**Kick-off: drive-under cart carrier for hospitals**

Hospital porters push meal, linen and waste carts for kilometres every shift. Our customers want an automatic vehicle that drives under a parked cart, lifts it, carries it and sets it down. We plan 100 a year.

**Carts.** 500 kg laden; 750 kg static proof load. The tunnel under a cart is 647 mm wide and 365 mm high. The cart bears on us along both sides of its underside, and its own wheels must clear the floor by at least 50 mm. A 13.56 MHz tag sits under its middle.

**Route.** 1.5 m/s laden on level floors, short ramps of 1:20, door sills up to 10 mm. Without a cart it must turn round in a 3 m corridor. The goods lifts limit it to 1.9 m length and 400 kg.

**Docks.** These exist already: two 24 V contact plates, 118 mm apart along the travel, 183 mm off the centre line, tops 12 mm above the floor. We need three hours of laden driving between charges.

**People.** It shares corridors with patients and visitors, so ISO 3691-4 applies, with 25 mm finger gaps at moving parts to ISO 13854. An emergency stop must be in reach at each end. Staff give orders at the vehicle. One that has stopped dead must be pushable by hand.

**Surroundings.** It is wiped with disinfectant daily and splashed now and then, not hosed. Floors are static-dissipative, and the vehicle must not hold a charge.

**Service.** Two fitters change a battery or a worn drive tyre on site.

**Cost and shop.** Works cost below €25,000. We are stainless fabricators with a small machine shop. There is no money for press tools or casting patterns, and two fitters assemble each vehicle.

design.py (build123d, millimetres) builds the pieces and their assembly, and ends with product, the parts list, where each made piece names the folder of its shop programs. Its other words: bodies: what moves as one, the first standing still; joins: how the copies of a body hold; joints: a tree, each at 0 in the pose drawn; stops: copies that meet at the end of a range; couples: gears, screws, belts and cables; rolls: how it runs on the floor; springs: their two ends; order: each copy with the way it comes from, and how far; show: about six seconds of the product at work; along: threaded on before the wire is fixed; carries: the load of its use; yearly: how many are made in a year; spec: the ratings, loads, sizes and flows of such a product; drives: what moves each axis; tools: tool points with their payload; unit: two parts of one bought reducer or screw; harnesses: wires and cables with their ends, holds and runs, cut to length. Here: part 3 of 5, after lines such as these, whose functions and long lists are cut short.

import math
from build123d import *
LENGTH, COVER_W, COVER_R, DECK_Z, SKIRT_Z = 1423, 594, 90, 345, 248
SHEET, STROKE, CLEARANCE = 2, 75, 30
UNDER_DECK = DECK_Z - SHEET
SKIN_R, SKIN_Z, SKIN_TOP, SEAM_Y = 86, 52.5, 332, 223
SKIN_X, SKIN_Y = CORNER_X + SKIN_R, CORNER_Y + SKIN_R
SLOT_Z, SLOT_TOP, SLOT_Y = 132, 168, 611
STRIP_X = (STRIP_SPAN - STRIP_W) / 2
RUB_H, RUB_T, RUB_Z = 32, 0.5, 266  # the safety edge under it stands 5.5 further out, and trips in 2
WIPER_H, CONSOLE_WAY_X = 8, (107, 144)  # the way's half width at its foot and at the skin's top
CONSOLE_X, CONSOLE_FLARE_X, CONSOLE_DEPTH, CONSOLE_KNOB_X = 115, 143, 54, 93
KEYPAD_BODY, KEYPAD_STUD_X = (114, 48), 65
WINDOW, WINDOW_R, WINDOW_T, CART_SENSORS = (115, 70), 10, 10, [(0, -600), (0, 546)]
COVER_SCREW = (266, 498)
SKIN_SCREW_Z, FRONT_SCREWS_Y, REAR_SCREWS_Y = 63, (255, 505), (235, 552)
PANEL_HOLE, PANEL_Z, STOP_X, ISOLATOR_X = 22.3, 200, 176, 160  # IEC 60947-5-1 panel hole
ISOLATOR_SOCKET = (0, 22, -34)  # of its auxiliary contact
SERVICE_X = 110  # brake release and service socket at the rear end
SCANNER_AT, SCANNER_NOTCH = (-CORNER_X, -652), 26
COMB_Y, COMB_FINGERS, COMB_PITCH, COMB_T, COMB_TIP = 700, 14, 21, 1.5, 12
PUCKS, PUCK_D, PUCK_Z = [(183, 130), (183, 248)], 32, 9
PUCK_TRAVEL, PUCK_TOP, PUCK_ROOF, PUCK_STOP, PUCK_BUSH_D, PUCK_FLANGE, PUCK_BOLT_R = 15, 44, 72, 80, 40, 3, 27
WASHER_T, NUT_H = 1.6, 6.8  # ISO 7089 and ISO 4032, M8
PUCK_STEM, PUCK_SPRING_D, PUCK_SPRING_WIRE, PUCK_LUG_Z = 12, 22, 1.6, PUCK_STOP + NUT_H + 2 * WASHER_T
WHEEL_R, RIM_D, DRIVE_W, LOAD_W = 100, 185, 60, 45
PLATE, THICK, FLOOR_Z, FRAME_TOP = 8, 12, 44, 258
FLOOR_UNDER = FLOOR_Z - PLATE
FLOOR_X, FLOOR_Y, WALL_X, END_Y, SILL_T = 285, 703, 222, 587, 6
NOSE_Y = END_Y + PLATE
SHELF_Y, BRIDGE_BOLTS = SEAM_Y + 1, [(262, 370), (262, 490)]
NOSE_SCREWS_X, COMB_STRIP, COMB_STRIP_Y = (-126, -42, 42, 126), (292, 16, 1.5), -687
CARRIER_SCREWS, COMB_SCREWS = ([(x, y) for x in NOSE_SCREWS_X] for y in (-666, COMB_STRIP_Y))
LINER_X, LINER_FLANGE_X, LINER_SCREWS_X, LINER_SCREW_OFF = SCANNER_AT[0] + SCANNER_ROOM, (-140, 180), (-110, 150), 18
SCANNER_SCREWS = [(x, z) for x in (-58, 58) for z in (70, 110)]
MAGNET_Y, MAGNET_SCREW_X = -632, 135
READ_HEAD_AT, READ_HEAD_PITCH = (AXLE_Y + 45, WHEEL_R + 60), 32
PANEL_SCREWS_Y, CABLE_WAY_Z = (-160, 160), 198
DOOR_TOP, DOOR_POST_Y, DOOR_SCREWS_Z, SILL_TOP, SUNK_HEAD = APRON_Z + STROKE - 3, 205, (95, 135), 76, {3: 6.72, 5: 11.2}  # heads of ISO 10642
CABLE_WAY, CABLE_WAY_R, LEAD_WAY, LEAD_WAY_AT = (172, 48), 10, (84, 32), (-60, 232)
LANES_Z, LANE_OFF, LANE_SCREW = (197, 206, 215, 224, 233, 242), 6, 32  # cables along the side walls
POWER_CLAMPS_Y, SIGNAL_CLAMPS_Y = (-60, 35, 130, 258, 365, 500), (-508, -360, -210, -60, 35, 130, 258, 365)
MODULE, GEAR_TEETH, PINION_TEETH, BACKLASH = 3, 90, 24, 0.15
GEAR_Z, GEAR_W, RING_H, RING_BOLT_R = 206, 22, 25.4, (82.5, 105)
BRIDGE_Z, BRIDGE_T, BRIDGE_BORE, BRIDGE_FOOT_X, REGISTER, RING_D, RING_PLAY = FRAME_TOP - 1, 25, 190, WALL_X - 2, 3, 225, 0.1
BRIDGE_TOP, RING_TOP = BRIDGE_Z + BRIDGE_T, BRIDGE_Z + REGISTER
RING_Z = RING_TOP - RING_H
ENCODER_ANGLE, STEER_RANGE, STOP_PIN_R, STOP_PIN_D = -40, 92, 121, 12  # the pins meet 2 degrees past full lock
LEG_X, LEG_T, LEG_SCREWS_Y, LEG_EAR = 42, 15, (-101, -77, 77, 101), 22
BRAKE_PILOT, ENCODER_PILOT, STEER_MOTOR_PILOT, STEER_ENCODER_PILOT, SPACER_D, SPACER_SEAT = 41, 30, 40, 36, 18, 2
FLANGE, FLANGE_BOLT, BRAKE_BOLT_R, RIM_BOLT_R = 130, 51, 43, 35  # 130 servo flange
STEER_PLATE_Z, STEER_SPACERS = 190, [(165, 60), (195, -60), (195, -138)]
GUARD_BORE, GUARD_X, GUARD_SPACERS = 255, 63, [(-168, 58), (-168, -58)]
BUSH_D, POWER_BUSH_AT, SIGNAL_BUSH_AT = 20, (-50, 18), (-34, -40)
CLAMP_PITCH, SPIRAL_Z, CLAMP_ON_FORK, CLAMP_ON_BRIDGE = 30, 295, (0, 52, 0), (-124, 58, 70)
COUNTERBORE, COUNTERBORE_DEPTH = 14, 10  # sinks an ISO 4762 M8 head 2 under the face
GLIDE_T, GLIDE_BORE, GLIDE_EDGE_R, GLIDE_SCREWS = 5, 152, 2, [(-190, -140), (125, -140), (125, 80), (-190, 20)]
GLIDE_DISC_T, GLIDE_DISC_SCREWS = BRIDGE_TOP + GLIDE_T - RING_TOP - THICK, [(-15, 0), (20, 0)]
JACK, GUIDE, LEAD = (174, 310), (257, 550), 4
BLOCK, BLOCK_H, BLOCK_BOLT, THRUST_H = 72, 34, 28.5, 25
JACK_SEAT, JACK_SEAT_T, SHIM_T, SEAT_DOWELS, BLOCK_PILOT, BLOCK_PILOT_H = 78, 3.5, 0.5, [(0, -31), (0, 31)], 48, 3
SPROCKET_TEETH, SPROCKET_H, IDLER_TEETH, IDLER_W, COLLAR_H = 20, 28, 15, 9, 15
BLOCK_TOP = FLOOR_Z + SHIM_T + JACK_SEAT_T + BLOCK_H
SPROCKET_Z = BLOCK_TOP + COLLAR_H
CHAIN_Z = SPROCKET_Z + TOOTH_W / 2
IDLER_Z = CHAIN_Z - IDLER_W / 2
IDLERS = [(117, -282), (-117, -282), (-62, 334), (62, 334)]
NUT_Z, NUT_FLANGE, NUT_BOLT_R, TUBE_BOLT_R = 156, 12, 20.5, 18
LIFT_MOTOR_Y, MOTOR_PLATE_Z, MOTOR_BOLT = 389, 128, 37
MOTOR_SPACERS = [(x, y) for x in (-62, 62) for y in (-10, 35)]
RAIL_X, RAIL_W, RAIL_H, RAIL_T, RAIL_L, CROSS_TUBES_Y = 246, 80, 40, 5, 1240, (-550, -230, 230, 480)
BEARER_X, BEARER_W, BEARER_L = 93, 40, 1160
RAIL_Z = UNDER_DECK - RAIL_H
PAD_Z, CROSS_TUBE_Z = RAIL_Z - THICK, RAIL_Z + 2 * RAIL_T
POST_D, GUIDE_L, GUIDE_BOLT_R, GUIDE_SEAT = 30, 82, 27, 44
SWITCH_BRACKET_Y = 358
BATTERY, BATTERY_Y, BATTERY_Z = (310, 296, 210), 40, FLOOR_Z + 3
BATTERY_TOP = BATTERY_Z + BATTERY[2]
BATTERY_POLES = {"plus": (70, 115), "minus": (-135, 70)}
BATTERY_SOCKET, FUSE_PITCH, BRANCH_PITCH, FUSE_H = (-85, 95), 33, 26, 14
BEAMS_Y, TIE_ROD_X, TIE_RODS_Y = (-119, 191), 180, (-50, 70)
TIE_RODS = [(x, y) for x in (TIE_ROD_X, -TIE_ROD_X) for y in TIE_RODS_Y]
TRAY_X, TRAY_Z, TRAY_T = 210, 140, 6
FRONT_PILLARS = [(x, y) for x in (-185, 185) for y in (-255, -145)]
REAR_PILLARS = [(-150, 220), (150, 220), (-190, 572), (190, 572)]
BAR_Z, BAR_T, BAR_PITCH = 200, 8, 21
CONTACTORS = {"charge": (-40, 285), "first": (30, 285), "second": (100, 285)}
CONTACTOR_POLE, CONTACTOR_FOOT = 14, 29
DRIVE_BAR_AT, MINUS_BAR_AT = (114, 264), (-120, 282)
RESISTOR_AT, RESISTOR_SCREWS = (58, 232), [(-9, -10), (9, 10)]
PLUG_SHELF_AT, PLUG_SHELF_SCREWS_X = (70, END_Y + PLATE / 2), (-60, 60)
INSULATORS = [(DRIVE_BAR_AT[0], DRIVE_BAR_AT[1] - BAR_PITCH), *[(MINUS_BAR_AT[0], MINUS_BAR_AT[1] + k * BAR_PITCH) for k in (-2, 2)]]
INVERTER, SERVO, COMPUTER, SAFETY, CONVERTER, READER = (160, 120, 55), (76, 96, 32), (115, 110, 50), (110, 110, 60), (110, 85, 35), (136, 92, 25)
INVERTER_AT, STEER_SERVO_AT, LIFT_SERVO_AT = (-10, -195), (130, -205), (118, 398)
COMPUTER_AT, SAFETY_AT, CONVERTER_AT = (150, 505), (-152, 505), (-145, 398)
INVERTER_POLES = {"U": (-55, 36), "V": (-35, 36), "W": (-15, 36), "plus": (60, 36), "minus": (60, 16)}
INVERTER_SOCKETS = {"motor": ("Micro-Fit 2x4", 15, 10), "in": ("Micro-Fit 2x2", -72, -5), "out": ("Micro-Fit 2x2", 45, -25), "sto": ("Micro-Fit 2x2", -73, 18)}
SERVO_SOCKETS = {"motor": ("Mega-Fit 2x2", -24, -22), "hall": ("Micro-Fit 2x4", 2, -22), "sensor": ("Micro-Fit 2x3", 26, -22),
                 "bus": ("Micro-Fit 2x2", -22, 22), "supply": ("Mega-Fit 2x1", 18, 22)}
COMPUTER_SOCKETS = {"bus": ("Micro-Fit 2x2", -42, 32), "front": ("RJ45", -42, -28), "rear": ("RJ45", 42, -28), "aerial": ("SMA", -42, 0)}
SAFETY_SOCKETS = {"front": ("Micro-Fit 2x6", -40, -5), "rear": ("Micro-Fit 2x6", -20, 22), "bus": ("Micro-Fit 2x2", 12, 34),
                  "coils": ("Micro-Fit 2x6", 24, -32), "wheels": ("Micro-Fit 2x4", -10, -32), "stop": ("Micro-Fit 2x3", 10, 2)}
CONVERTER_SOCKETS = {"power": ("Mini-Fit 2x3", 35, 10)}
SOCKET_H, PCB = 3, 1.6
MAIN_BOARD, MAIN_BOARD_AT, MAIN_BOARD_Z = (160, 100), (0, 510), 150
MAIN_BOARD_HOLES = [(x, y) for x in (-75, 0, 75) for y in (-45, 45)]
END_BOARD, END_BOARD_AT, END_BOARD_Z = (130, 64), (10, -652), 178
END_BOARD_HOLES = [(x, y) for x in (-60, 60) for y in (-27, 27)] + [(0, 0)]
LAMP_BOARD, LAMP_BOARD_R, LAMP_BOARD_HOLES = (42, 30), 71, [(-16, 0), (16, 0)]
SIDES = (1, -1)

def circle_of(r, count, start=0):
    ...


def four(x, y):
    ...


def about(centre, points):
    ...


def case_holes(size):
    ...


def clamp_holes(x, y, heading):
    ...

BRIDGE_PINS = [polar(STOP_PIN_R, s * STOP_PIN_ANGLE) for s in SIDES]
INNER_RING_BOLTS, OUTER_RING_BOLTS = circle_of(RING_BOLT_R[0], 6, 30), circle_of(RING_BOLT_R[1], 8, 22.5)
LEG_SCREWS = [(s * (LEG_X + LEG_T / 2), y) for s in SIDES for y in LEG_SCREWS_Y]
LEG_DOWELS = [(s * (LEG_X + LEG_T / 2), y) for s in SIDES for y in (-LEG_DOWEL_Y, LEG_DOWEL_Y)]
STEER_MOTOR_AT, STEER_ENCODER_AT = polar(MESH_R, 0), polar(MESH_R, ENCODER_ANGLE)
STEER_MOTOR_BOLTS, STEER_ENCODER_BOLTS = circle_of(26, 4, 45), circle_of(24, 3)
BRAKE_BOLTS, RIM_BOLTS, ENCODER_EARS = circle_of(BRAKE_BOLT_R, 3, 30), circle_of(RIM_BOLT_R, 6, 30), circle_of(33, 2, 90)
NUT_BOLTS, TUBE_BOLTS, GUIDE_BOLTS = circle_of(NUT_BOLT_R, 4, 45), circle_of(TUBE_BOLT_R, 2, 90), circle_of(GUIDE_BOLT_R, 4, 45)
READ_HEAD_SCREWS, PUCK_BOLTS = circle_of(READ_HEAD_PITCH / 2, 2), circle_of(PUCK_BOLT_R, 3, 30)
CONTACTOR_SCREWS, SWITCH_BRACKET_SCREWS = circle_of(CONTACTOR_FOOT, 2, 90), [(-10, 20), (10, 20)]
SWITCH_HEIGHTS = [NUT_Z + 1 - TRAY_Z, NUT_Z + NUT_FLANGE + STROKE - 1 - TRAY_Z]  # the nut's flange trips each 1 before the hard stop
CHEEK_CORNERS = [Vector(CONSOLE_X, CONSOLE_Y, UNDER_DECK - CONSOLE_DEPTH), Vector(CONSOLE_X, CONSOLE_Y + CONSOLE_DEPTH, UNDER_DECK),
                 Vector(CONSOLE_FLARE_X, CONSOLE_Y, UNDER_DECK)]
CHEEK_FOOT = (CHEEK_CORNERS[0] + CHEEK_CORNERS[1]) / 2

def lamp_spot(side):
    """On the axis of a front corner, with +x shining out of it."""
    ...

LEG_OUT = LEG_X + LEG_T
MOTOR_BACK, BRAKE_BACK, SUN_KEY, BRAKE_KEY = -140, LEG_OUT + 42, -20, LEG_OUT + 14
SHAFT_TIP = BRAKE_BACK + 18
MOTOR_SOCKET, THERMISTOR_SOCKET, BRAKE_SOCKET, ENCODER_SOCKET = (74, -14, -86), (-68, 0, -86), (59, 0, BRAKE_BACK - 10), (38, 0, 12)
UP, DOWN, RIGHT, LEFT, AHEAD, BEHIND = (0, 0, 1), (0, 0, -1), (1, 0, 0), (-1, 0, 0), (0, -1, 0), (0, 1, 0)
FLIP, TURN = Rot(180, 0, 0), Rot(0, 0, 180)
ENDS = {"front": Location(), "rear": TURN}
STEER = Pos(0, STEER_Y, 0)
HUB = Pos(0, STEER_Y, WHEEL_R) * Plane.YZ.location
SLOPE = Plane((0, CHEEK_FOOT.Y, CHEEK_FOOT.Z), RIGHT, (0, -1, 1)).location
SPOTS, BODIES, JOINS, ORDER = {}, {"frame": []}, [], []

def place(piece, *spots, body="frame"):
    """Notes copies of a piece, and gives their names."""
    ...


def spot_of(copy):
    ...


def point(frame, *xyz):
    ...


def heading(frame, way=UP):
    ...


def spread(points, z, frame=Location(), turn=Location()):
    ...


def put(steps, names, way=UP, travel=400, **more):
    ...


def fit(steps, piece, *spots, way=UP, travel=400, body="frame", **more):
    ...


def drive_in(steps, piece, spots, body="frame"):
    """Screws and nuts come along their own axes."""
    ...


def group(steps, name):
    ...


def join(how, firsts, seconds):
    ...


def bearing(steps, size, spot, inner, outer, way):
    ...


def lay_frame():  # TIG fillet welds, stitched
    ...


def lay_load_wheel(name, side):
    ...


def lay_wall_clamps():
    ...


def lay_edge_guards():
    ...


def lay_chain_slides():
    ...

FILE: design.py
def lay_underside():
    for k, at in enumerate(spread(PUCKS, 0), 1):
        body, steps = f"puck {k}", group(ORDER, f"contact {k}")
        fit(steps, "Charging puck", at, body=body)
        fit(steps, "Puck spring", at * Pos(0, 0, PUCK_TOP))
        fit(steps, "Puck bush", at)
        fit(steps, "Washer M8", at * Pos(0, 0, PUCK_STOP), body=body)
        drive_in(steps, "Nut M8", [at * Pos(0, 0, PUCK_STOP + WASHER_T)], body)
        put(ORDER, [f"@contact {k}"], DOWN)
        drive_in(ORDER, "Button screw M5x10", spread(PUCK_BOLTS, FLOOR_UNDER - PUCK_FLANGE, at, FLIP))
        fit(ORDER, "Washer M8", at * Pos(0, 0, PUCK_LUG_Z - WASHER_T), body=body)
        drive_in(ORDER, "Nut M8", [at * Pos(0, 0, PUCK_LUG_Z)], body)  # clamps the lug on metal alone, while a spanner holds the lower nut
    fit(ORDER, "Magnet bar", Pos(0, MAGNET_Y, FLOOR_Z))
    drive_in(ORDER, "Cap screw M5x12", spread(circle_of(MAGNET_SCREW_X, 2), FLOOR_Z + 4, Pos(0, MAGNET_Y)))


def lay_keyed_wheel(steps, piece, shaft, shoulder, length, wheel, body):
    """Key, wheel, washer and end screw on a gearmotor's shaft."""
    fit(steps, "Key", shaft * Pos(4.5, 0, shoulder + 12), way=heading(shaft, RIGHT), travel=15, body=body)
    fit(steps, piece, shaft * wheel, way=heading(shaft), body=body)
    fit(steps, "End washer", shaft * Pos(0, 0, shoulder + length), way=heading(shaft), body=body)
    drive_in(steps, "Cap screw M5x12", [shaft * Pos(0, 0, shoulder + length + 2)], body)

def lay_lift():
    dowels = [p for jack in four(*JACK) for p in about(jack, SEAT_DOWELS)]
    join("press", fit(ORDER, "Dowel 6x10", *spread(dowels, FLOOR_UNDER + 1.5)), ["Floor plate-1"])
    fit(ORDER, "Jack shim", *spread([p for jack in four(*JACK) for p in about(jack, four(BLOCK_BOLT, BLOCK_BOLT))], FLOOR_Z))
    fit(ORDER, "Jack seat", *spread(four(*JACK), FLOOR_Z + SHIM_T))
    for k, (x, y) in enumerate(four(*JACK), 1):
        body, at, steps = f"screw {k}", Pos(x, y, 0), group(ORDER, f"jack {k}")
        put(steps, place("Lead screw", at * Pos(0, 0, BLOCK_TOP), body=body) + place("Lead nut", at * Pos(0, 0, NUT_Z), body="deck"))
        fit(steps, "Lift tube", at * Pos(0, 0, NUT_Z + NUT_FLANGE), body="deck")
        drive_in(steps, "Cap screw M5x20", spread(NUT_BOLTS, NUT_Z, at, FLIP), "deck")
        fit(steps, "Key", at * Pos(4.5, 0, SPROCKET_Z + SPROCKET_H - 12), way=RIGHT, body=body)
        fit(steps, "Sprocket", at * Pos(0, 0, SPROCKET_Z), way=DOWN, body=body)
        fit(steps, "Thrust collar", at * Pos(0, 0, BLOCK_TOP), way=DOWN, body=body)
        fit(steps, "Bearing cap", at * Pos(0, 0, BLOCK_TOP), way=DOWN)
        bearing(steps, "Thrust", at * Pos(0, 0, BLOCK_TOP - THRUST_H), body, "frame", DOWN)
        drive_in(steps, "Locknut M15", [at * Pos(0, 0, BLOCK_TOP - THRUST_H) * FLIP], body)
        fit(steps, "Bearing block", at * Pos(0, 0, BLOCK_TOP - BLOCK_H), way=DOWN)
        put(ORDER, [f"@jack {k}"])
        drive_in(ORDER, "Cap screw M6x50", spread(four(BLOCK_BOLT, BLOCK_BOLT), BLOCK_TOP + 3, at))
    fit(ORDER, "Idler post", *spread(IDLERS, FLOOR_Z))
    for k, spot in enumerate(spread(IDLERS, IDLER_Z), 1):
        put(ORDER, place("Idler ring", spot) + place("Idler sprocket", spot, body=f"idler {k}"))
    fit(ORDER, "Washer M8", *spread(IDLERS, IDLER_Z + IDLER_W))
    drive_in(ORDER, "Cap screw M8x70", spread(IDLERS, IDLER_Z + IDLER_W + WASHER_T))
    at, top, steps = Pos(0, LIFT_MOTOR_Y, 0), MOTOR_PLATE_Z + SILL_T, group(ORDER, "lift drive")
    shaft, shoulder = at * Pos(0, 0, top) * FLIP, top - SPROCKET_Z - SPROCKET_H
    fit(steps, "Motor plate", at * Pos(0, 0, MOTOR_PLATE_Z))
    put(steps, place("Lift motor", at * Pos(0, 0, top)) + place("Lift motor shaft", shaft, body="lift sprocket"))
    drive_in(steps, "Cap screw M6x16", spread(four(MOTOR_BOLT, MOTOR_BOLT), top + 8, at))
    lay_keyed_wheel(steps, "Sprocket", shaft, shoulder, SPROCKET_H, Pos(0, 0, shoulder + SPROCKET_H) * FLIP, "lift sprocket")
    fit(ORDER, "Motor spacer", *spread(MOTOR_SPACERS, FLOOR_Z, at))
    put(ORDER, ["@lift drive"])
    fit(ORDER, "Wide washer M8", *spread(MOTOR_SPACERS, top, at))
    drive_in(ORDER, "Cap screw M8x100", spread(MOTOR_SPACERS, top + 2, at))
    fit(ORDER, "Lift chain", Pos(0, 0, CHAIN_Z), in_place="threaded")  # closed by its connecting link beside the battery, with the four nuts level


def lay_hub_drive(steps):
    fit(steps, "Motor leg", HUB * Pos(0, 0, -LEG_OUT), body="fork")
    put(steps, place("Gearbox case", HUB, body="fork") + place("Gearbox output", HUB, body="drive wheel") + place("Gearbox sun", HUB, body="drive rotor"), RIGHT)
    motor = group(steps, "drive motor")
    put(motor, place("Drive stator", HUB, body="fork") + place("Drive rotor", HUB, body="drive rotor"))
    join("glue", fit(motor, "Encoder magnet", HUB * Pos(0, 0, SHAFT_TIP - 3), way=RIGHT, body="drive rotor"), ["Drive rotor-1"])
    fit(motor, "Key", HUB * Pos(4.5, 0, SUN_KEY), way=BEHIND, body="drive rotor")
    put(steps, ["@drive motor"], LEFT)
    drive_in(steps, "Cap screw M8x35", spread(four(FLANGE_BOLT, FLANGE_BOLT), -LEG_OUT - 12, HUB, FLIP), "fork")
    join("snap", fit(steps, "Motor plug", HUB * Plane(MOTOR_SOCKET, RIGHT, BEHIND).location, body="fork"), ["Drive stator-1"])
    wheel = group(steps, "drive wheel")
    rim = fit(wheel, "Drive rim", HUB, body="drive wheel")
    join("overmould", fit(wheel, "Drive tyre", HUB, body="drive wheel", in_place="poured"), rim)
    put(steps, ["@drive wheel"], RIGHT)
    drive_in(steps, "Cap screw M6x25", spread(RIM_BOLTS, DRIVE_W / 2, HUB), "drive wheel")
    join("press", bearing(steps, "6005", HUB * Pos(0, 0, LEG_X), "drive wheel", "fork", RIGHT)[:1], rim)
    fit(steps, "Brake leg", HUB * Pos(0, 0, LEG_OUT) * Rot(0, 180, 0), way=RIGHT, body="fork")
    fit(steps, "Key", HUB * Pos(4.5, 0, BRAKE_KEY), way=BEHIND, body="drive rotor")
    put(steps, place("Brake magnet", HUB, body="fork") + place("Brake disc", HUB, body="drive rotor"), RIGHT)
    drive_in(steps, "Cap screw M5x50", spread(BRAKE_BOLTS, BRAKE_BACK, HUB), "fork")
    fit(steps, "Drive encoder", HUB * Pos(0, 0, BRAKE_BACK), way=RIGHT, body="fork")
    drive_in(steps, "Cap screw M3x6", spread(ENCODER_EARS, BRAKE_BACK + 2, HUB), "fork")


def lay_steering():
    steps, top, seat = group(ORDER, "steered drive"), BRIDGE_TOP, STEER_PLATE_Z + PLATE
    lay_hub_drive(steps)
    gear = fit(steps, "Steering gear", STEER * Pos(0, 0, GEAR_Z), body="fork")
    join("press", fit(steps, "Dowel 6x24", *spread(LEG_DOWELS, GEAR_Z - 9, STEER), body="fork"), gear)
    drive_in(steps, "Cap screw M8x35", spread(LEG_SCREWS, GEAR_Z - LEG_EAR, STEER, FLIP), "fork")
    join("press", fit(steps, "Stop pin", STEER * Pos(-STOP_PIN_R, 0, GEAR_Z), body="fork"), gear)
    put(steps, place("Slewing inner ring", STEER * Pos(0, 0, RING_Z), body="fork") + place("Slewing outer ring", STEER * Pos(0, 0, RING_Z)))
    carrier = fit(steps, "Cable carrier", STEER * Pos(0, 0, RING_TOP), body="fork")
    drive_in(steps, "Cap screw M8x50", spread(INNER_RING_BOLTS, RING_TOP + THICK, STEER), "fork")
    fit(steps, "Glide disc", STEER * Pos(0, 0, RING_TOP + THICK), body="fork")
    drive_in(steps, "Sunk screw M5x20", spread(GLIDE_DISC_SCREWS, top + GLIDE_T, STEER), "fork")
    for piece, at in (("Power grommet", POWER_BUSH_AT), ("Signal grommet", SIGNAL_BUSH_AT)):
        join("snap", fit(steps, piece, STEER * Pos(*at, RING_TOP), body="fork"), carrier)
    bridge = fit(steps, "Steering bridge", STEER * Pos(0, 0, BRIDGE_Z))
    drive_in(steps, "Cap screw M8x25", spread(OUTER_RING_BOLTS, top - COUNTERBORE_DEPTH, STEER))
    join("press", fit(steps, "Stop pin", *spread(BRIDGE_PINS, GEAR_Z + GEAR_W + 4, STEER)), bridge)
    unit, half_tooth = group(steps, "steering unit"), 180 / PINION_TEETH
    motor, encoder = spread([STEER_MOTOR_AT, STEER_ENCODER_AT], STEER_PLATE_Z, STEER)
    shaft, spindle = motor * Rot(0, 0, half_tooth), encoder * Rot(0, 0, ENCODER_ANGLE + half_tooth)
    fit(unit, "Steering plate", STEER * Pos(0, 0, STEER_PLATE_Z))
    put(unit, place("Steering motor", motor) + place("Steering motor shaft", shaft, body="pinion"), DOWN)
    drive_in(unit, "Cap screw M5x16", spread(STEER_MOTOR_BOLTS, PLATE, motor))
    lay_keyed_wheel(unit, "Steering pinion", shaft, 15, GEAR_W + 2, Pos(0, 0, 15), "pinion")
    put(unit, place("Steering encoder", encoder) + place("Encoder shaft", spindle, body="encoder pinion"), DOWN)
    drive_in(unit, "Cap screw M4x16", spread(STEER_ENCODER_BOLTS, PLATE, encoder))
    fit(unit, "Encoder pinion", spindle * Pos(0, 0, 20), body="encoder pinion")
    drive_in(unit, "Set screw M4x10", [spindle * Pos(4.5, 0, 38) * Rot(0, 90, 0) * Pos(0, 0, 10)], "encoder pinion")
    fit(steps, "Steering spacer", *spread(STEER_SPACERS, seat - SPACER_SEAT, STEER), way=DOWN)
    fit(steps, "Guard spacer", *spread(GUARD_SPACERS, seat, STEER), way=DOWN)
    put(steps, ["@steering unit"], DOWN)
    fit(steps, "Gear guard", STEER * Pos(0, 0, STEER_PLATE_Z), way=LEFT)
    drive_in(steps, "Cap screw M8x90", spread(STEER_SPACERS + GUARD_SPACERS, top - COUNTERBORE_DEPTH, STEER))
    fit(steps, "Nut M8", *spread(STEER_SPACERS, STEER_PLATE_Z, STEER, FLIP), way=DOWN, travel=15)
    fit(steps, "Glide plate", STEER * Pos(0, 0, top))
    drive_in(steps, "Sunk screw M3x8", spread(GLIDE_SCREWS, top + GLIDE_T, STEER))
    put(ORDER, ["@steered drive"])
    drive_in(ORDER, "Cap screw M10x40", spread([(s * x, -y) for s in SIDES for x, y in BRIDGE_BOLTS], top))
    for piece, screw, (x, y, angle), foot, body in (("Cable clamp", "Cap screw M5x45", CLAMP_ON_FORK, RING_TOP + THICK, "fork"),
                                                    ("Low cable clamp", "Cap screw M5x35", CLAMP_ON_BRIDGE, top, "frame")):
        fit(ORDER, piece, STEER * Pos(x, y, foot) * Rot(0, 0, angle), body=body)
        drive_in(ORDER, screw, spread(clamp_holes(x, y, angle), SPIRAL_Z + 13, STEER), body)


def lay_guides():
    for k, at in enumerate(spread(four(*GUIDE), 0), 1):
        steps, foot = group(ORDER, f"guide {k}"), PAD_Z - GUIDE_L - STROKE
        housing = fit(steps, "Guide housing", at * Pos(0, 0, FRAME_TOP))
        for spot in (at * Pos(0, 0, PAD_Z - 2), at * Pos(0, 0, PAD_Z - GUIDE_L + 2) * FLIP):
            join("press", fit(steps, "Guide bush", spot, way=heading(spot)), housing)
        fit(steps, "Guide post", at * Pos(0, 0, foot), body="deck")
        fit(steps, "Stop washer", at * Pos(0, 0, foot - SILL_T), way=DOWN, body="deck")
        drive_in(steps, "Cap screw M10x25", [at * Pos(0, 0, foot - SILL_T) * FLIP], "deck")
        put(ORDER, [f"@guide {k}"])
        drive_in(ORDER, "Cap screw M5x20", spread(GUIDE_BOLTS, FRAME_TOP + 10, at))


def lay_case(piece, at, size):
    fit(ORDER, piece, Pos(*at, TRAY_Z))
    drive_in(ORDER, "Cap screw M4x10", spread(about(at, case_holes(size)), TRAY_Z + 3))


def lay_electrics():
    drive_in(ORDER, "Stud M6x20", spread(FRONT_PILLARS + REAR_PILLARS, FLOOR_UNDER + 20))
    fit(ORDER, "Tray pillar", *spread(FRONT_PILLARS + REAR_PILLARS, FLOOR_Z))
    fit(ORDER, "Front tray", Pos(0, 0, TRAY_Z - TRAY_T))
    tray = fit(ORDER, "Rear tray", Pos(0, 0, TRAY_Z - TRAY_T))
    join("clamp", fit(ORDER, "Tray edge guard", Pos(*LEAD_WAY_AT, TRAY_Z - TRAY_T), in_place="wound"), tray)  # pushed on along the edge
    drive_in(ORDER, "Cap screw M6x16", spread(FRONT_PILLARS + REAR_PILLARS, TRAY_Z))
    for side in SIDES:
        head = Plane((side * WALL_X, *READ_HEAD_AT), BEHIND, (-side, 0, 0)).location
        fit(ORDER, "Read head", head, way=heading(head), travel=40)
        drive_in(ORDER, "Cap screw M4x16", spread(READ_HEAD_SCREWS, 10, head))
    lay_case("Traction inverter", INVERTER_AT, INVERTER)
    lay_case("Servo controller", STEER_SERVO_AT, SERVO)
    lay_case("Servo controller", LIFT_SERVO_AT, SERVO)
    lay_case("Vehicle computer", COMPUTER_AT, COMPUTER)
    lay_case("Safety controller", SAFETY_AT, SAFETY)
    lay_case("DC converter", CONVERTER_AT, CONVERTER)
    drive_in(ORDER, "Board pillar", spread(about(MAIN_BOARD_AT, MAIN_BOARD_HOLES), TRAY_Z))
    fit(ORDER, "Distribution board", Pos(*MAIN_BOARD_AT, MAIN_BOARD_Z))
    drive_in(ORDER, "Cap screw M3x6", spread(about(MAIN_BOARD_AT, MAIN_BOARD_HOLES), MAIN_BOARD_Z + PCB))
    bracket = Pos(JACK[0], SWITCH_BRACKET_Y, TRAY_Z)
    switches, steps = [bracket * Pos(0, 0, z) * Plane.XZ.location for z in SWITCH_HEIGHTS], group(ORDER, "end switches")
    fit(steps, "Switch bracket", bracket)
    fit(steps, "End switch", *switches, way=BEHIND)
    drive_in(steps, "Switch nut", switches)
    drive_in(steps, "Switch nut", [spot * Pos(0, 0, -SHEET) * FLIP for spot in switches])
    put(ORDER, ["@end switches"])
    drive_in(ORDER, "Cap screw M4x10", spread(SWITCH_BRACKET_SCREWS, SHEET, bracket))
    fit(ORDER, "Contactor", *spread(CONTACTORS.values(), TRAY_Z))
    drive_in(ORDER, "Cap screw M4x10", spread([p for at in CONTACTORS.values() for p in about(at, CONTACTOR_SCREWS)], TRAY_Z + 3))
    fit(ORDER, "Precharge resistor", Pos(*RESISTOR_AT, TRAY_Z))
    drive_in(ORDER, "Cap screw M3x8", spread(about(RESISTOR_AT, RESISTOR_SCREWS), TRAY_Z + 2))
    drive_in(ORDER, "Insulator", spread(INSULATORS, TRAY_Z))
    first_x, row_y = CONTACTORS["first"]
    bars = [Pos(first_x + s * (CONTACTOR_POLE + BAR_PITCH), row_y, BAR_Z) for s in (-1, 1)] + [Pos(*DRIVE_BAR_AT, BAR_Z) * Rot(0, 0, 90)]
    minus = Pos(*MINUS_BAR_AT, BAR_Z) * Rot(0, 0, 90)
    fit(ORDER, "Plus bar", *bars)
    fit(ORDER, "Minus bar", minus)
    first, *ends, last = [bar * Pos(k * BAR_PITCH, 0, BAR_T) for bar in bars for k in (-1, 1)]
    returns = [minus * Pos(k * BAR_PITCH, 0, BAR_T) for k in (-2, 2, -1, 0, 1)]
    middle, *taps = [bar * Pos(0, 0, BAR_T) for bar in bars]
    fuses = [first * Rot(0, 0, 120), last * Rot(0, 0, 30), *[tap * Rot(0, 0, -90) for tap in taps]]
    fit(ORDER, "Logic fuse", fuses[0])
    fit(ORDER, "Branch fuse", fuses[1])
    fit(ORDER, "Precharge fuse", *fuses[2:])
    # The cable lugs lie under these screws' heads, which are drawn seated without them
    drive_in(ORDER, "Cap screw M6x20", [fuse * Pos(0, 0, 4) for fuse in fuses])
    drive_in(ORDER, "Cap screw M6x16", ends + returns[:2])
    drive_in(ORDER, "Cap screw M6x10", [middle] + returns[2:])
    drive_in(ORDER, "Cap screw M6x12", [fuse * Pos(BRANCH_PITCH, 0, FUSE_H) for fuse in fuses] + [Pos(CONTACTORS["charge"][0] - CONTACTOR_POLE, row_y, BAR_Z)])
    drive_in(ORDER, "Cap screw M6x12", spread(about(INVERTER_AT, INVERTER_POLES.values()), TRAY_Z + INVERTER[2] + 8))
    fit(ORDER, "Plug shelf", Pos(*PLUG_SHELF_AT, FRAME_TOP))
    drive_in(ORDER, "Cap screw M4x10", spread(about(PLUG_SHELF_AT, [(x, 0) for x in PLUG_SHELF_SCREWS_X]), FRAME_TOP + 4))
    fit(ORDER, "Battery", Pos(0, BATTERY_Y, BATTERY_Z))
    drive_in(ORDER, "Tie rod", spread(TIE_RODS, FLOOR_UNDER + 240))
    fit(ORDER, "Nut M8", *spread(TIE_RODS, BATTERY_TOP, turn=FLIP), travel=40)  # each bar is locked between two nuts
    fit(ORDER, "Battery bar", *[Pos(0, y, BATTERY_TOP) for y in TIE_RODS_Y])
    drive_in(ORDER, "Nut M8", spread(TIE_RODS, BATTERY_TOP + SILL_T))
    plus, minus = spread(about((0, BATTERY_Y), BATTERY_POLES.values()), BATTERY_TOP + 6)
    fit(ORDER, "Main fuse", plus)
    drive_in(ORDER, "Cap screw M8x16", [minus, plus * Pos(0, 0, 4), plus * Pos(FUSE_PITCH, 0, FUSE_H)])


def lay_panel_fitting(steps, piece, spot, back="Panel nut", body="frame"):
    """Comes from outside; its nut or its contact block is screwed on from behind."""
    fit(steps, piece, spot, way=heading(spot), travel=60, body=body)
    fit(steps, back, spot * Pos(0, 0, -SHEET) * FLIP if back == "Panel nut" else spot, way=heading(spot, DOWN), travel=40, body=body)


def lay_end(name):
    end = ENDS[name]
    out, face = heading(end, AHEAD), end * Plane.XZ.location
    put(ORDER, place("Laser scanner", end * Pos(*SCANNER_AT)) + place("Scanner hood", end * Pos(*SCANNER_AT)), out)
    drive_in(ORDER, "Cap screw M5x12", spread(about((SCANNER_AT[0], 0), SCANNER_SCREWS), NOSE_Y + 4, face))
    steps, posts = group(ORDER, name + " liner"), about(END_BOARD_AT, END_BOARD_HOLES)
    floor = fit(steps, "Slot floor", end * Pos(0, 0, SLOT_Z))
    grille = fit(steps, "Slot grille", face * Pos(0, (SLOT_Z + SLOT_TOP) / 2, SLOT_Y))
    roof = fit(steps, "Slot roof", end * Pos(0, 0, SLOT_TOP))
    join("weld", grille, floor + roof)  # TIG tacks
    join("press", fit(steps, "Standoff", *spread(posts, SLOT_TOP, end)), roof)
    join("glue", fit(steps, "Vent membrane", spot_of(grille[0]), way=heading(end, BEHIND)), grille)
    put(ORDER, [f"@{name} liner"], out)
    drive_in(ORDER, "Button screw M5x10", spread([(x, z) for x in LINER_SCREWS_X for z in (SLOT_Z - LINER_SCREW_OFF, SLOT_TOP + LINER_SCREW_OFF)], NOSE_Y + SHEET, face))
    fit(ORDER, "End board", end * Pos(*END_BOARD_AT, END_BOARD_Z))
    drive_in(ORDER, "Cap screw M3x6", spread(posts, END_BOARD_Z + PCB, end))
    steps = group(ORDER, name + " bumper")
    carrier = fit(steps, "Bumper carrier", end)
    join("weld", carrier, fit(steps, "Carrier foot", end * Pos(0, 0, FLOOR_Z), way=heading(end, BEHIND)))  # TIG, right through, dressed on top
    join("glue", carrier, fit(steps, "Bumper switch", end, way=out) + fit(steps, "Bumper", end, way=out))
    put(ORDER, [f"@{name} bumper"], out)
    drive_in(ORDER, "Button screw M6x16", spread(CARRIER_SCREWS, FLOOR_UNDER, end, FLIP))
    under_strip = FLOOR_UNDER - COMB_T - COMB_STRIP[2]
    fit(ORDER, name.capitalize() + " comb", end, way=DOWN)
    fit(ORDER, "Comb strip", end * Pos(0, COMB_STRIP_Y, under_strip), way=heading(end, RIGHT))
    drive_in(ORDER, "Button screw M5x10", spread(COMB_SCREWS, under_strip, end, FLIP))


def lay_skin(name, screws_y, stop_x):
    end, steps = ENDS[name], group(ORDER, name + " end")
    out, face = heading(end, AHEAD), end * Plane.XZ.location
    skin = fit(steps, name.capitalize() + " skin", end)
    chin = fit(steps, "Chin strip", end, way=out)
    join("weld", skin, chin)  # a TIG butt weld of 80 at each side, ground and polished
    for host, z in ((chin, SLOT_Z - SHEET), (skin, SLOT_TOP)):
        join("weld", host, fit(steps, "Slot corner", end * Pos(0, 0, z)))
    for side in SIDES:
        lamp = end * lamp_spot(side)
        back = lamp * Plane.YZ.offset(LAMP_BOARD_R - PCB).location
        join("glue", fit(steps, "Lamp lens", lamp, way=heading(lamp, LEFT), travel=40), skin)
        fit(steps, "Lamp board", back, way=heading(lamp, LEFT), travel=40)
        drive_in(steps, "Tapping screw", spread(LAMP_BOARD_HOLES, 0, back, FLIP))
    fit(steps, "Stop collar", face * Pos(stop_x, PANEL_Z, SKIN_Y), way=out)
    lay_panel_fitting(steps, "Stop button", face * Pos(stop_x, PANEL_Z, SKIN_Y), "Stop contacts")
    if name == "front":
        lay_panel_fitting(steps, "Antenna", face * Pos(STOP_X, PANEL_Z, SKIN_Y))
    else:
        lay_panel_fitting(steps, "Isolator knob", face * Pos(-ISOLATOR_X, PANEL_Z, SKIN_Y), "Isolator body")
        lay_panel_fitting(steps, "Service socket", face * Pos(-SERVICE_X, PANEL_Z, SKIN_Y))
        lay_panel_fitting(steps, "Release switch", face * Pos(SERVICE_X, PANEL_Z, SKIN_Y))
    put(ORDER, [f"@{name} end"])
    for side in SIDES:
        drive_in(ORDER, "Button screw M5x10", [end * Pos(side * SKIN_X, -y, SKIN_SCREW_Z) * Rot(0, side * 90, 0) for y in screws_y])


def lay_side_strips():
    for k, turn in enumerate(ENDS.values(), 1):
        join("glue", fit(ORDER, "Side strip", turn * Pos(FLOOR_X + SILL_T, 0), way=heading(turn, RIGHT)), [f"Sill-{k}"])


def lay_doors():
    for turn in ENDS.values():
        fit(ORDER, "Side panel", turn * Pos(SKIN_X, 0, FRAME_TOP + SHEET))
        drive_in(ORDER, "Cap screw M4x10", spread([(WALL_X + PLATE / 2, y) for y in PANEL_SCREWS_Y], FRAME_TOP + SHEET, turn))
        door = turn * Plane.YZ.offset(SKIN_X - SHEET).location
        fit(ORDER, "Side door", door, way=heading(door))
        drive_in(ORDER, "Sunk screw M3x8", spread([(s * DOOR_POST_Y, z) for s in SIDES for z in DOOR_SCREWS_Z], SHEET, door))


def lay_wipers():
    top = Pos(0, 0, SKIN_TOP - 1 - WIPER_H / 2)
    for side, turn in zip(SIDES, (Location(), Rot(0, 180, 0))):
        join("glue", fit(ORDER, "Front wiper", top * turn, way=(side, 0, 0)), ["Front skin-1"])
    join("glue", fit(ORDER, "Rear wiper", top * TURN), ["Rear skin-1"])
    for k, turn in enumerate(ENDS.values(), 1):
        join("glue", fit(ORDER, "Door wiper", turn * Pos(0, 0, FRAME_TOP - WIPER_H), way=heading(turn, RIGHT)), [f"Side panel-{k}"])


def lay_deck():
    steps, outward = group(ORDER, "deck frame"), [Location(), TURN, TURN, Location()]
    rails = fit(steps, "Deck rail", *[turn * Pos(RAIL_X, 0, RAIL_Z) for turn in ENDS.values()], body="deck")
    tubes = fit(steps, "Cross tube", *[Pos(0, y, CROSS_TUBE_Z) * Rot(0, 0, 90) for y in CROSS_TUBES_Y], body="deck")
    join("weld", rails, tubes)  # TIG fillets
    for piece, at in (("Lift pad", JACK), ("Guide pad", GUIDE)):
        pads = fit(steps, piece, *[spot * turn for spot, turn in zip(spread(four(*at), PAD_Z), outward)], way=DOWN, body="deck")
        join("weld", rails[:1], pads[::3])
        join("weld", rails[1:], pads[1:3])
    put(ORDER, ["@deck frame"])
    drive_in(ORDER, "Cap screw M10x30", spread(four(*GUIDE), RAIL_Z), "deck")
    drive_in(ORDER, "Cap screw M8x25", spread([p for jack in four(*JACK) for p in about(jack, TUBE_BOLTS)], RAIL_Z), "deck")
    fit(ORDER, "Deck bearer", *[Pos(s * BEARER_X, 0, UNDER_DECK - 2 * RAIL_T) for s in SIDES], body="deck")
    drive_in(ORDER, "Sunk screw M5x20", spread([(s * BEARER_X, y) for s in SIDES for y in CROSS_TUBES_Y], UNDER_DECK), "deck")


def lay_cover():  # TIG corner and butt welds, ground and polished
    steps, deck = group(ORDER, "cover"), {"body": "deck"}
    top = fit(steps, "Cover top", Pos(0, 0, UNDER_DECK), **deck)
    ends = fit(steps, "Cover front", Location(), way=DOWN, **deck) + fit(steps, "Cover rear", TURN, way=DOWN, **deck)
    sides = fit(steps, "Cover side", *[turn * Plane.YZ.offset(COVER_W / 2 - SHEET).location for turn in ENDS.values()], way=DOWN, **deck)
    console = fit(steps, "Console", SLOPE * Pos(0, 0, -SHEET), way=DOWN, **deck)
    rise = CHEEK_CORNERS[1] - CHEEK_CORNERS[0]
    for side in SIDES:
        foot, tip = (Vector(side * p.X, p.Y, p.Z) for p in (CHEEK_FOOT, CHEEK_CORNERS[2]))
        console += fit(steps, "Console cheek", Plane(foot, side * rise, (side * rise).cross(tip - foot)).location, way=DOWN, **deck)
    join("weld", top, ends + sides + console)
    join("weld", ends, sides)
    join("weld", ends[:1], console)
    join("weld", fit(steps, "Weld stud", *spread(case_holes(READER), UNDER_DECK, turn=FLIP), way=DOWN, **deck), top)  # capacitor discharge
    for turn, side in zip(ENDS.values(), sides):
        join("glue", fit(steps, "Deck strip", turn * Pos(STRIP_X, 0, DECK_Z), **deck), top)
        join("glue", fit(steps, "Rub strip", turn * Pos(COVER_W / 2, 0, RUB_Z) * Plane.YZ.location, way=heading(turn, RIGHT), **deck), [side])
    join("glue", fit(steps, "Deck window", Pos(0, 0, UNDER_DECK), way=DOWN, **deck), top)
    reader = Pos(0, 0, UNDER_DECK - WINDOW_T) * FLIP
    fit(steps, "Tag reader", reader, way=DOWN, **deck)
    drive_in(steps, "Nut M4", spread(case_holes(READER), 3, reader), "deck")
    for spot in spread(CART_SENSORS, DECK_Z):
        lay_panel_fitting(steps, "Cart sensor", spot, **deck)
    put(steps, place("Keypad", SLOPE, **deck) + place("Key field", SLOPE, **deck), heading(SLOPE))
    drive_in(steps, "Nut M4", spread(circle_of(KEYPAD_STUD_X, 2), -SHEET, SLOPE, FLIP), "deck")
    lay_panel_fitting(steps, "Start button", SLOPE * Pos(-CONSOLE_KNOB_X, 0), **deck)
    lock = SLOPE * Pos(CONSOLE_KNOB_X, 0)
    put(steps, place("Key switch", lock, **deck) + place("Key bunch", lock, **deck), heading(SLOPE))
    drive_in(steps, "Panel nut", [lock * Pos(0, 0, -SHEET) * FLIP], "deck")
    put(ORDER, ["@cover"])
    drive_in(ORDER, "Button screw M5x10", spread(four(*COVER_SCREW), DECK_Z), "deck")


lay_frame()
lay_load_wheel("right wheel", 1)
lay_load_wheel("left wheel", -1)
lay_wall_clamps()
lay_edge_guards()
lay_chain_slides()
lay_underside()
lay_lift()
lay_steering()
lay_guides()
lay_electrics()
lay_end("front")
lay_end("rear")
lay_side_strips()
lay_skin("front", FRONT_SCREWS_Y, -STOP_X)
lay_skin("rear", REAR_SCREWS_Y, STOP_X)
lay_doors()
lay_wipers()
lay_deck()
lay_cover()

# ---- Wiring
# Rails. BAT+: battery, 24 V, 46 A and 97 A for seconds, 60 A terminal fuse, 16 mm2 to the isolator. PLUS: behind the isolator; feeds the charge
#   contactor (40 A), the first drive contactor and, by the 15 A logic fuse, the converter and the service socket (10 A fuses). DRIVE: behind both
#   drive contactors; feeds the inverter (35 A, peak 86) and, by the 20 A branch fuse, the lift (11 A with 500 kg, held to its rated 17 A,
#   20 A fuse) and the steering (7 A, 10 A fuse), which work in turn. +24V: converter, 6 A; 2 A at the safety controller's CAN port, 1.1 A at seven others.
#   GND: the minus bar. The board has two feeds and two returns, all AWG12 (21 A): the fuses pass 17.5 A a return. Each precharge lead has a 5 A fuse on its bar.
# The isolator's auxiliary contact lies in the charge contactor's coil line and opens first: at OFF the bars are dead on the dock too.
# Traction motor, thermistor and encoder: inverter, by the "Steered drive" spiral. Steering motor and absolute encoder: Servo controller-1.
#   Lift motor, brake and end switches: Servo controller-2. Wheel read heads and travel brake: safety controller.
# Stop buttons (two channels), bumpers, side strips and scanners: through their end board and its safety cable to the safety controller.
#   That cuts both poles of the travel brake and both torque-off channels of the inverter ("Safe stop"), and drops both drive contactors.
#   The cover has no sensing edge, so the deck goes up or down only while neither scanner sees a person beside the vehicle.
#   It restarts only if all mirror contacts show open; the first contactor then charges the drives through the resistor, and the second follows.
# Lamps, sounders and magnet bar: end boards. Tag reader: "Deck" and "Cover lead"; it loops 24 V and CAN on to the keypad.
#   Start button and cart sensors: their inputs. The key switches the converter, and with it all logic, on and off.
# Rescue: while the release key is held, the brake is fed past all controllers and the vehicle can be pushed. A 24 V pack on the service
#   socket stands in for a flat battery or a blown main fuse, to release the brake or lower the deck; a charger there wakes the battery.
FREE_LENGTHS = {
    "Battery plus": [180, 185], "Isolator return": [140, 160, 190], "Battery minus": [200], "Inverter plus": [180, 215],
    "Inverter minus": [120, 285, 225], "Charge plus": [190, 225], "Charge minus": [195, 245], "Board feed": [120, 75, 185, 100, 125],
    "Precharge in": [105], "Precharge out": [135], "Service": [235], "Safe stop": [195, 130, 155, 200, 160, 180, 85],
    "Lift supply": [145], "Steering supply": [250, 190], "Converter": [120], "Coils": [135, 90, 70, 65, 65, 335, 240],
    "Steered drive": [170, 92, 105, 100, 172, 185, 490, 145, 110, 115, 125, 135, 170, 185], "Steering motor": [205, 100], "Steering Hall": [110, 160], "Steering encoder": [110, 330],
    "Lift motor": [95], "Lift Hall and brake": [145], "Lift switches": [115, 110], "Wheel heads": [255, 190, 135],
    "Drive bus": [295, 240], "Steering bus": [150], "Front bus": [300, 270], "Safety bus": [165],
    "Battery bus": [205, 210, 125], "Computer bus": [180], "Lift bus": [195], "Rear bus": [185],
    "Front safety": [160, 295], "Rear safety": [250], "Front scanner data": [150, 255, 125], "Rear scanner data": [185],
    "Antenna": [170, 245, 285, 230], "Front lamp L": [90, 165], "Front lamp R": [65, 165], "Front stop": [215],
    "Front scanner": [245], "Front bumper": [155, 270], "Front side strip": [95, 305], "Magnet bar": [115, 235],
    "Rear lamp L": [90, 165], "Rear lamp R": [65, 165], "Rear stop": [225], "Rear scanner": [245],
    "Rear bumper": [155, 270], "Rear side strip": [95, 305], "Deck": [190], "Cover lead": [50, 450, 115, 115, 215, 105],
    "Keypad bus": [130, 85], "Start": [75], "Front cart sensor": [85], "Rear cart sensor": [115, 120],
}
HARNESSES = []
COLOURS = ["brown", "blue", "white", "green", "yellow", "grey", "pink", "red", "black", "violet", "orange", "white"]
BUS, BUS_CABLE = ["+24V", "GND", "CANH", "CANL"], ("4x0.34 screened cable", 5.7)
STOP_NETS, SCANNER_NETS = ["STOP1A", "STOP1B", "STOP2A", "STOP2B"], ["OSSD1", "OSSD2", "FIELD1", "FIELD2"]
SAFETY_NETS = STOP_NETS + ["BUMP_A", "BUMP_B", "EDGE_A", "EDGE_B"] + SCANNER_NETS
HALL_NETS = ["HALL_5V", "HALL_0V", "HALL_A", "HALL_B", "HALL_C"]

BRAKE_PINS = (1, 3)  # a three-pole M8 to IEC 61076-2-104 has pins 1, 3 and 4
CASES = {"inverter": ("Traction inverter-1", INVERTER, INVERTER_SOCKETS), "steering": ("Servo controller-1", SERVO, SERVO_SOCKETS),
         "lift": ("Servo controller-2", SERVO, SERVO_SOCKETS), "computer": ("Vehicle computer-1", COMPUTER, COMPUTER_SOCKETS),
         "safety": ("Safety controller-1", SAFETY, SAFETY_SOCKETS), "converter": ("DC converter-1", CONVERTER, CONVERTER_SOCKETS)}
INSIDE, ENDS_ON, SKINS_ON, COVER_BUILT, FRAME_STEPS = "Main fuse-1", "Side strip-2", "Side door-1", "Key switch-1", 12
BRAKE_PLUG_AT, COVER_PLUG_AT = (-142, -245, TRAY_Z + 5), (PLUG_SHELF_AT[0] + 20, PLUG_SHELF_AT[1], FRAME_TOP + 13)


def end_on(copy, by, at, out=UP, row=RIGHT, **more):
    """An end of a harness, given in its piece's own coordinates."""
    spot = spot_of(copy)
    return {"on": copy, "by": by, "at": point(spot, *at), "out": heading(spot, out), "row": heading(spot, row), **more}


def plug(unit, name):
    copy, size, sockets = CASES[unit]
    kind, x, y = sockets[name]
    return end_on(copy, kind, (x, y, size[2] + SOCKET_H), keyed="printed sleeve")


def port(ref, board="Distribution board-1"):
    return {"board": board, "ref": ref, "keyed": "printed sleeve"}


def ring(copy, d, at, out):
    return {"on": copy, "by": f"ring M{d}", "at": point(spot_of(copy), *at), "out": list(out), "row": list(UP)}


def on_bar(copy, hole, out):
    return ring(copy, 6, (hole * BAR_PITCH, 0, BAR_T), out)


def on_fuse(copy, out):
    return ring(copy, 6, (BRANCH_PITCH, 0, FUSE_H), out)


def step_of(copy, steps):
    for k, step in enumerate(steps):
        found = step_of(copy, step["steps"]) if "group" in step else (steps, k) if copy in step["put"] else None
        if found:
            return found


def tie(host, at, normal, along, d, at_once=False):
    """Sticks a mount on the host's face at that place, and ties a bundle of that diameter to it."""
    body = next(name for name, members in BODIES.items() if host in members)
    step, (steps, k) = [], step_of(host, ORDER)
    mount = fit(step, "Tie mount", Plane(at, along, normal).location, way=normal, travel=40, body=body)
    steps.insert(max(k + 1, FRAME_STEPS) if steps is ORDER or at_once else len(steps), step[0])
    join("glue", mount, [host])
    return {"tie": mount[0], "at": [round(a + n * (5.2 + d / 2), 1) for a, n in zip(at, normal)], "along": list(along)}


def lane(side, number, start, end):
    """The wall clamps from y = start to end."""
    piece, stations = ("Power clamp", POWER_CLAMPS_Y) if side > 0 else ("Signal clamp", SIGNAL_CLAMPS_Y)
    holds = [{"by": f"{piece}-{k}", "at": [side * (WALL_X - LANE_OFF), y, LANES_Z[number]], "along": list(BEHIND if end > start else AHEAD)}
             for k, y in enumerate(stations, 1) if min(start, end) <= y <= max(start, end)]
    return holds if end > start else holds[::-1]


def breakout(at, along):
    return {"at": list(at), "along": list(along)}


def later(end):
    """Laid early, and connected once the electrics are in."""
    return {**end, "after": INSIDE}


def inline(copy, kind, at, out, mates):
    """One half of a plug pair that is clipped to that copy."""
    return {"on": copy, "by": kind, "at": list(at), "out": list(out), "row": list(BEHIND), "mates": mates}


def harness(name, after, ends, *ways, covers=(), **conductors):
    """Each way lists names of ends, holds, and points where the fitter leads it. From hold to hold it runs straight."""
    holds, runs, lengths = {}, [], iter(FREE_LENGTHS.get(name, ()))
    for way in ways:
        runs.append([])
        for k, item in enumerate(way, 1):
            taut = 0
            if isinstance(item, dict):
                if k < len(way) and isinstance(way[k], dict):
                    taut = math.ceil(math.dist(item["at"], way[k]["at"]))
                key = next((key for key, hold in holds.items() if hold is item), f"h{len(holds) + 1}")
                holds[key], item = item, key
            runs[-1] += [list(item)] if not isinstance(item, str) else [item, taut or next(lengths, 0)] if k < len(way) else [item]
    runs = [{"via": run, "cover": covers[k]} if k in covers else run for k, run in enumerate(runs)]
    HARNESSES.append({"name": name, "after": after, "ends": ends, "holds": holds, "runs": runs, **conductors})


def cores(nets, amps, first=1):
    """Pin to pin; the first two carry the supply."""
    return [[net, str(k + 1), str(k + first), COLOURS[k], amps if k < 2 or amps > 3 else 0.05] for k, net in enumerate(nets)]


def cable(name, after, kind, nets, amps, start, *way):
    harness(name, after, {"a": start, "b": way[-1]}, ["a", *way[:-1], "b"], cables=[{"kind": kind[0], "d": kind[1], "from": "a", "to": "b", **({"cores": cores(nets, amps)} if nets else {})}])


def wires(name, after, size, nets, amps, start, *way):
    colours = ["black" if "GND" in net or "LAMP" in net else "red" if k == 0 else COLOURS[k] for k, net in enumerate(nets)]
    cover = "twisted" if "CANH" in nets else "braid"  # ISO 11898-2 bus wires are twisted
    harness(name, after, {"a": start, "b": way[-1]}, ["a", *way[:-1], "b"], covers={0: cover} if len(nets) > 3 else (),
            wires=[[net, f"a.{k + 1}", f"b.{k + 1}", f"{size} {colours[k]}", amps] for k, net in enumerate(nets)])


def inverter_pole(name, out):
    return ring("Traction inverter-1", 6, (*INVERTER_POLES[name], INVERTER[2] + 8), out)


def wire_power():
    beam_back, on_washer = BEAMS_Y[1] + PLATE, (0, 0, PUCK_LUG_Z)
    isolator = [end_on("Isolator body-1", "ferrule", (x, 0, -44), DOWN) for x in (-10, 10)]
    wires("Battery plus", SKINS_ON, "16 mm2 flex", ["BAT+"], 45, ring("Main fuse-1", 8, (FUSE_PITCH, 0, FUSE_H), RIGHT), (178, 168, 268), (210, 212, 246),
          *lane(1, 5, 258, 500), (195, 555, 236), (172, 600, 212), isolator[0])
    wires("Isolator return", SKINS_ON, "16 mm2 flex", ["PLUS"], 45, on_bar("Plus bar-1", 0, AHEAD), (10, 235, 218), tie("Cross beam-2", (90, beam_back, 238), BEHIND, RIGHT, 7.3),
          (185, 212, 234), *lane(1, 4, 258, 500), (185, 545, 224), (153, 595, 208), isolator[1])
    wires("Battery minus", INSIDE, "16 mm2 flex", ["GND"], 45, ring("Battery-1", 8, (*BATTERY_POLES["minus"], BATTERY[2] + 6), BEHIND), (-155, 195, 264), (-175, 240, 232), on_bar("Minus bar-1", -1, LEFT))
    wires("Inverter plus", INSIDE, "16 mm2 flex", ["DRIVE"], 35, on_bar("Plus bar-3", -1, RIGHT), (185, 228, 205), (212, 185, 205), *lane(1, 1, 130, -60), (200, -112, 206), (140, -135, 204), inverter_pole("plus", RIGHT))
    wires("Inverter minus", INSIDE, "16 mm2 flex", ["GND"], 35, on_bar("Minus bar-1", -2, RIGHT), tie("Cross beam-2", (0, beam_back, 215), BEHIND, RIGHT, 7.3), (160, 212, 216), (208, 185, 215),
          *lane(1, 2, 130, -60), (200, -118, 215), (140, -148, 212), inverter_pole("minus", RIGHT))
    wires("Charge plus", "Magnet bar-1", "16 mm2 flex", ["CHARGE"], 40, ring("Charging puck-2", 8, on_washer, LEFT), (90, 244, 76), tie("Floor plate-1", (20, 236, FLOOR_Z), UP, LEFT, 7.3),
          (-45, 232, 90), (-54, 232, 165), later(ring("Contactor-1", 6, (-CONTACTOR_POLE, 0, BAR_Z - TRAY_Z), AHEAD)))
    wires("Charge minus", "Magnet bar-1", "16 mm2 flex", ["GND"], 40, ring("Charging puck-1", 8, on_washer, BEHIND), (168, 190, 90), (135, 205, 80), *[tie("Floor plate-1", (x, 212, FLOOR_Z), UP, LEFT, 7.3) for x in (50, -10)],
          (-68, 226, 90), (-76, 234, 150), (-78, 265, 195), later(on_bar("Minus bar-1", 0, RIGHT)))
    for name, net, side, k, out, *by in (("Precharge in", "LINK", -1, 1, LEFT, (34, 248, 200)), ("Precharge out", "DRIVE", 1, 2, AHEAD, (100, 226, 170), (122, 226, 220))):
        wires(name, INSIDE, "AWG16", [net], 2.6, end_on("Precharge resistor-1", "lead", (side * 14, 0, 8), (side, 0, 0), BEHIND), *by, on_fuse(f"Precharge fuse-{k}", out))
    wires("Service", SKINS_ON, "AWG16", ["SERVICE", "GND"], 8, port("J13"), (20, 560, 212), (85, 592, 212), (108, 640, 204), end_on("Service socket-1", "lead", (0, 0, -24), DOWN, pitch=4))
    fork = tie("Lift motor-1", (-40, LIFT_MOTOR_Y, 218), LEFT, BEHIND, 9)
    harness("Board feed", INSIDE, {"board": port("J1"), "plus": on_fuse("Logic fuse-1", BEHIND), "drive": on_fuse("Branch fuse-1", LEFT),
                                   "minus": on_bar("Minus bar-1", 2, RIGHT), "return": on_bar("Minus bar-1", 1, RIGHT)},
            ["board", (-35, 450, 212), fork], ["plus", fork], ["drive", (20, 318, 232), (-38, 342, 234), fork], ["minus", (-78, 338, 210), fork], ["return", (-72, 318, 214), fork],
            wires=[["PLUS", "plus.1", "board.1", "AWG12 red", 8], ["DRIVE", "drive.1", "board.2", "AWG12 orange", 17],
                   ["GND", "minus.1", "board.3", "AWG12 black", 12.5], ["GND", "return.1", "board.4", "AWG12 black", 12.5]])
    wires("Lift supply", INSIDE, "AWG12", ["LIFT", "GND"], 17, port("J2"), (90, 448, 222), plug("lift", "supply"))
    cable("Steering supply", INSIDE, ("2x1.5 cable", 7.3), ["STEER", "GND"], 7, port("J3"), (90, 462, 232), (170, 438, 228), *lane(1, 3, 365, -60), (208, -125, 228), (178, -172, 232), plug("steering", "supply"))
    wires("Converter", INSIDE, "AWG18", ["+24V", "LOGIC", "GND", "GND", "REMOTE"], 5, port("J4"), (-85, 448, 205), plug("converter", "power"))
    ties = [tie("Rear tray-1", (x, 324, TRAY_Z), UP, RIGHT, 6.5) for x in (-80, -5, 65)]
    coils = {name: end_on(f"Contactor-{k}", "Micro-Fit 2x2", (14, 21 + SOCKET_H, 25), BEHIND, keyed="lead length") for k, name in enumerate(CONTACTORS, 1)}
    (_, output, coil, *size), *others = [[f"{name.upper()}_{net}", f"safety.{k + 3 * pin - 2}", f"{name}.{pin}", f"AWG24 {COLOURS[pin - 1]}", 0.15]
                                         for k, name in enumerate(CONTACTORS) for pin, net in enumerate(("COIL1", "COIL2", "MIRROR1", "MIRROR2"), 1)]
    fork = tie("DC converter-1", (CONVERTER_AT[0] + 34, CONVERTER_AT[1] - 16, TRAY_Z + CONVERTER[2]), UP, (0.6, -0.8, 0), 6.5)
    auxiliary = end_on("Isolator body-1", "JST XH 2", Vector(ISOLATOR_SOCKET) + (0, SOCKET_H, 0), BEHIND)
    harness("Coils", SKINS_ON, {"safety": plug("safety", "coils"), "isolator": auxiliary, **coils}, ["safety", (-132, 450, 228), (-134, 415, 190), fork], [fork, (-100, 352, 172), (-100, 335, 155), ties[0]], ties[:2], ties[1:],
            *[[hold, (x + 2, 332, 160), name] for hold, (name, (x, _)) in zip(ties, CONTACTORS.items())],
            [fork, (-140, 420, 190), (-142, 455, 232), (-122, 495, 258), (-70, 568, 250), tie("End wall-2", (0, END_Y, 238), AHEAD, RIGHT, 3), (95, 575, 242), (125, 595, 236), (150, 645, 250), "isolator"],
            covers={0: "braid", 1: "braid", 7: "braid"}, wires=[["CHARGE_ON", output, "isolator.1", *size], ["CHARGE_COIL1", "isolator.2", coil, *size], *others])


def wire_safe_stop():
    rear = tie("Safety controller-1", (SAFETY_AT[0] + SAFETY[0] / 2, 490, 182), RIGHT, AHEAD, 6)
    front = tie("Front tray-1", (-172, -185, TRAY_Z), UP, AHEAD, 5)
    harness("Safe stop", SKINS_ON,
            {"safety": plug("safety", "stop"), "inverter": plug("inverter", "sto"), "board": port("J14"), "brake": inline("Front tray-1", "Micro-Fit 2x1", BRAKE_PLUG_AT, LEFT, "Steered drive.plug"),
             "release": end_on("Release switch-1", "Micro-Fit 2x3", (0, 0, -30 - SOCKET_H), DOWN)},
            ["release", (-108, 592, 210), (-90, 545, 192), rear], ["board", (-62, 545, 190), rear], ["safety", (-120, 520, 238), (-90, 530, 208), rear],
            [rear, (-104, 450, 186), (-185, 410, 198), *lane(-1, 0, 365, -60), (-208, -125, 196), front], [front, (-150, -215, 190), (-105, -180, 232), "inverter"], [front, (-178, -228, 148), "brake"],
            covers={0: "braid", 2: "braid", 3: "braid"},
            wires=[[net, start, end, f"AWG22 {colour}", 0.85] for net, start, end, colour in (
                       ("BRAKE1", "release.1", "brake.1", "blue"), ("SAFE_BRAKE1", "release.2", "safety.1", "brown"), ("RELEASE", "release.3", "board.1", "red"),
                       ("BRAKE2", "release.4", "brake.2", "white"), ("SAFE_BRAKE2", "release.5", "safety.2", "grey"), ("GND", "release.6", "board.2", "black"))]
            + [[net, f"safety.{k + 3}", f"inverter.{k + 1}", f"AWG24 {COLOURS[k + 3]}", 0.02] for k, net in enumerate(("STO1", "STO2", "STO_0V"))])
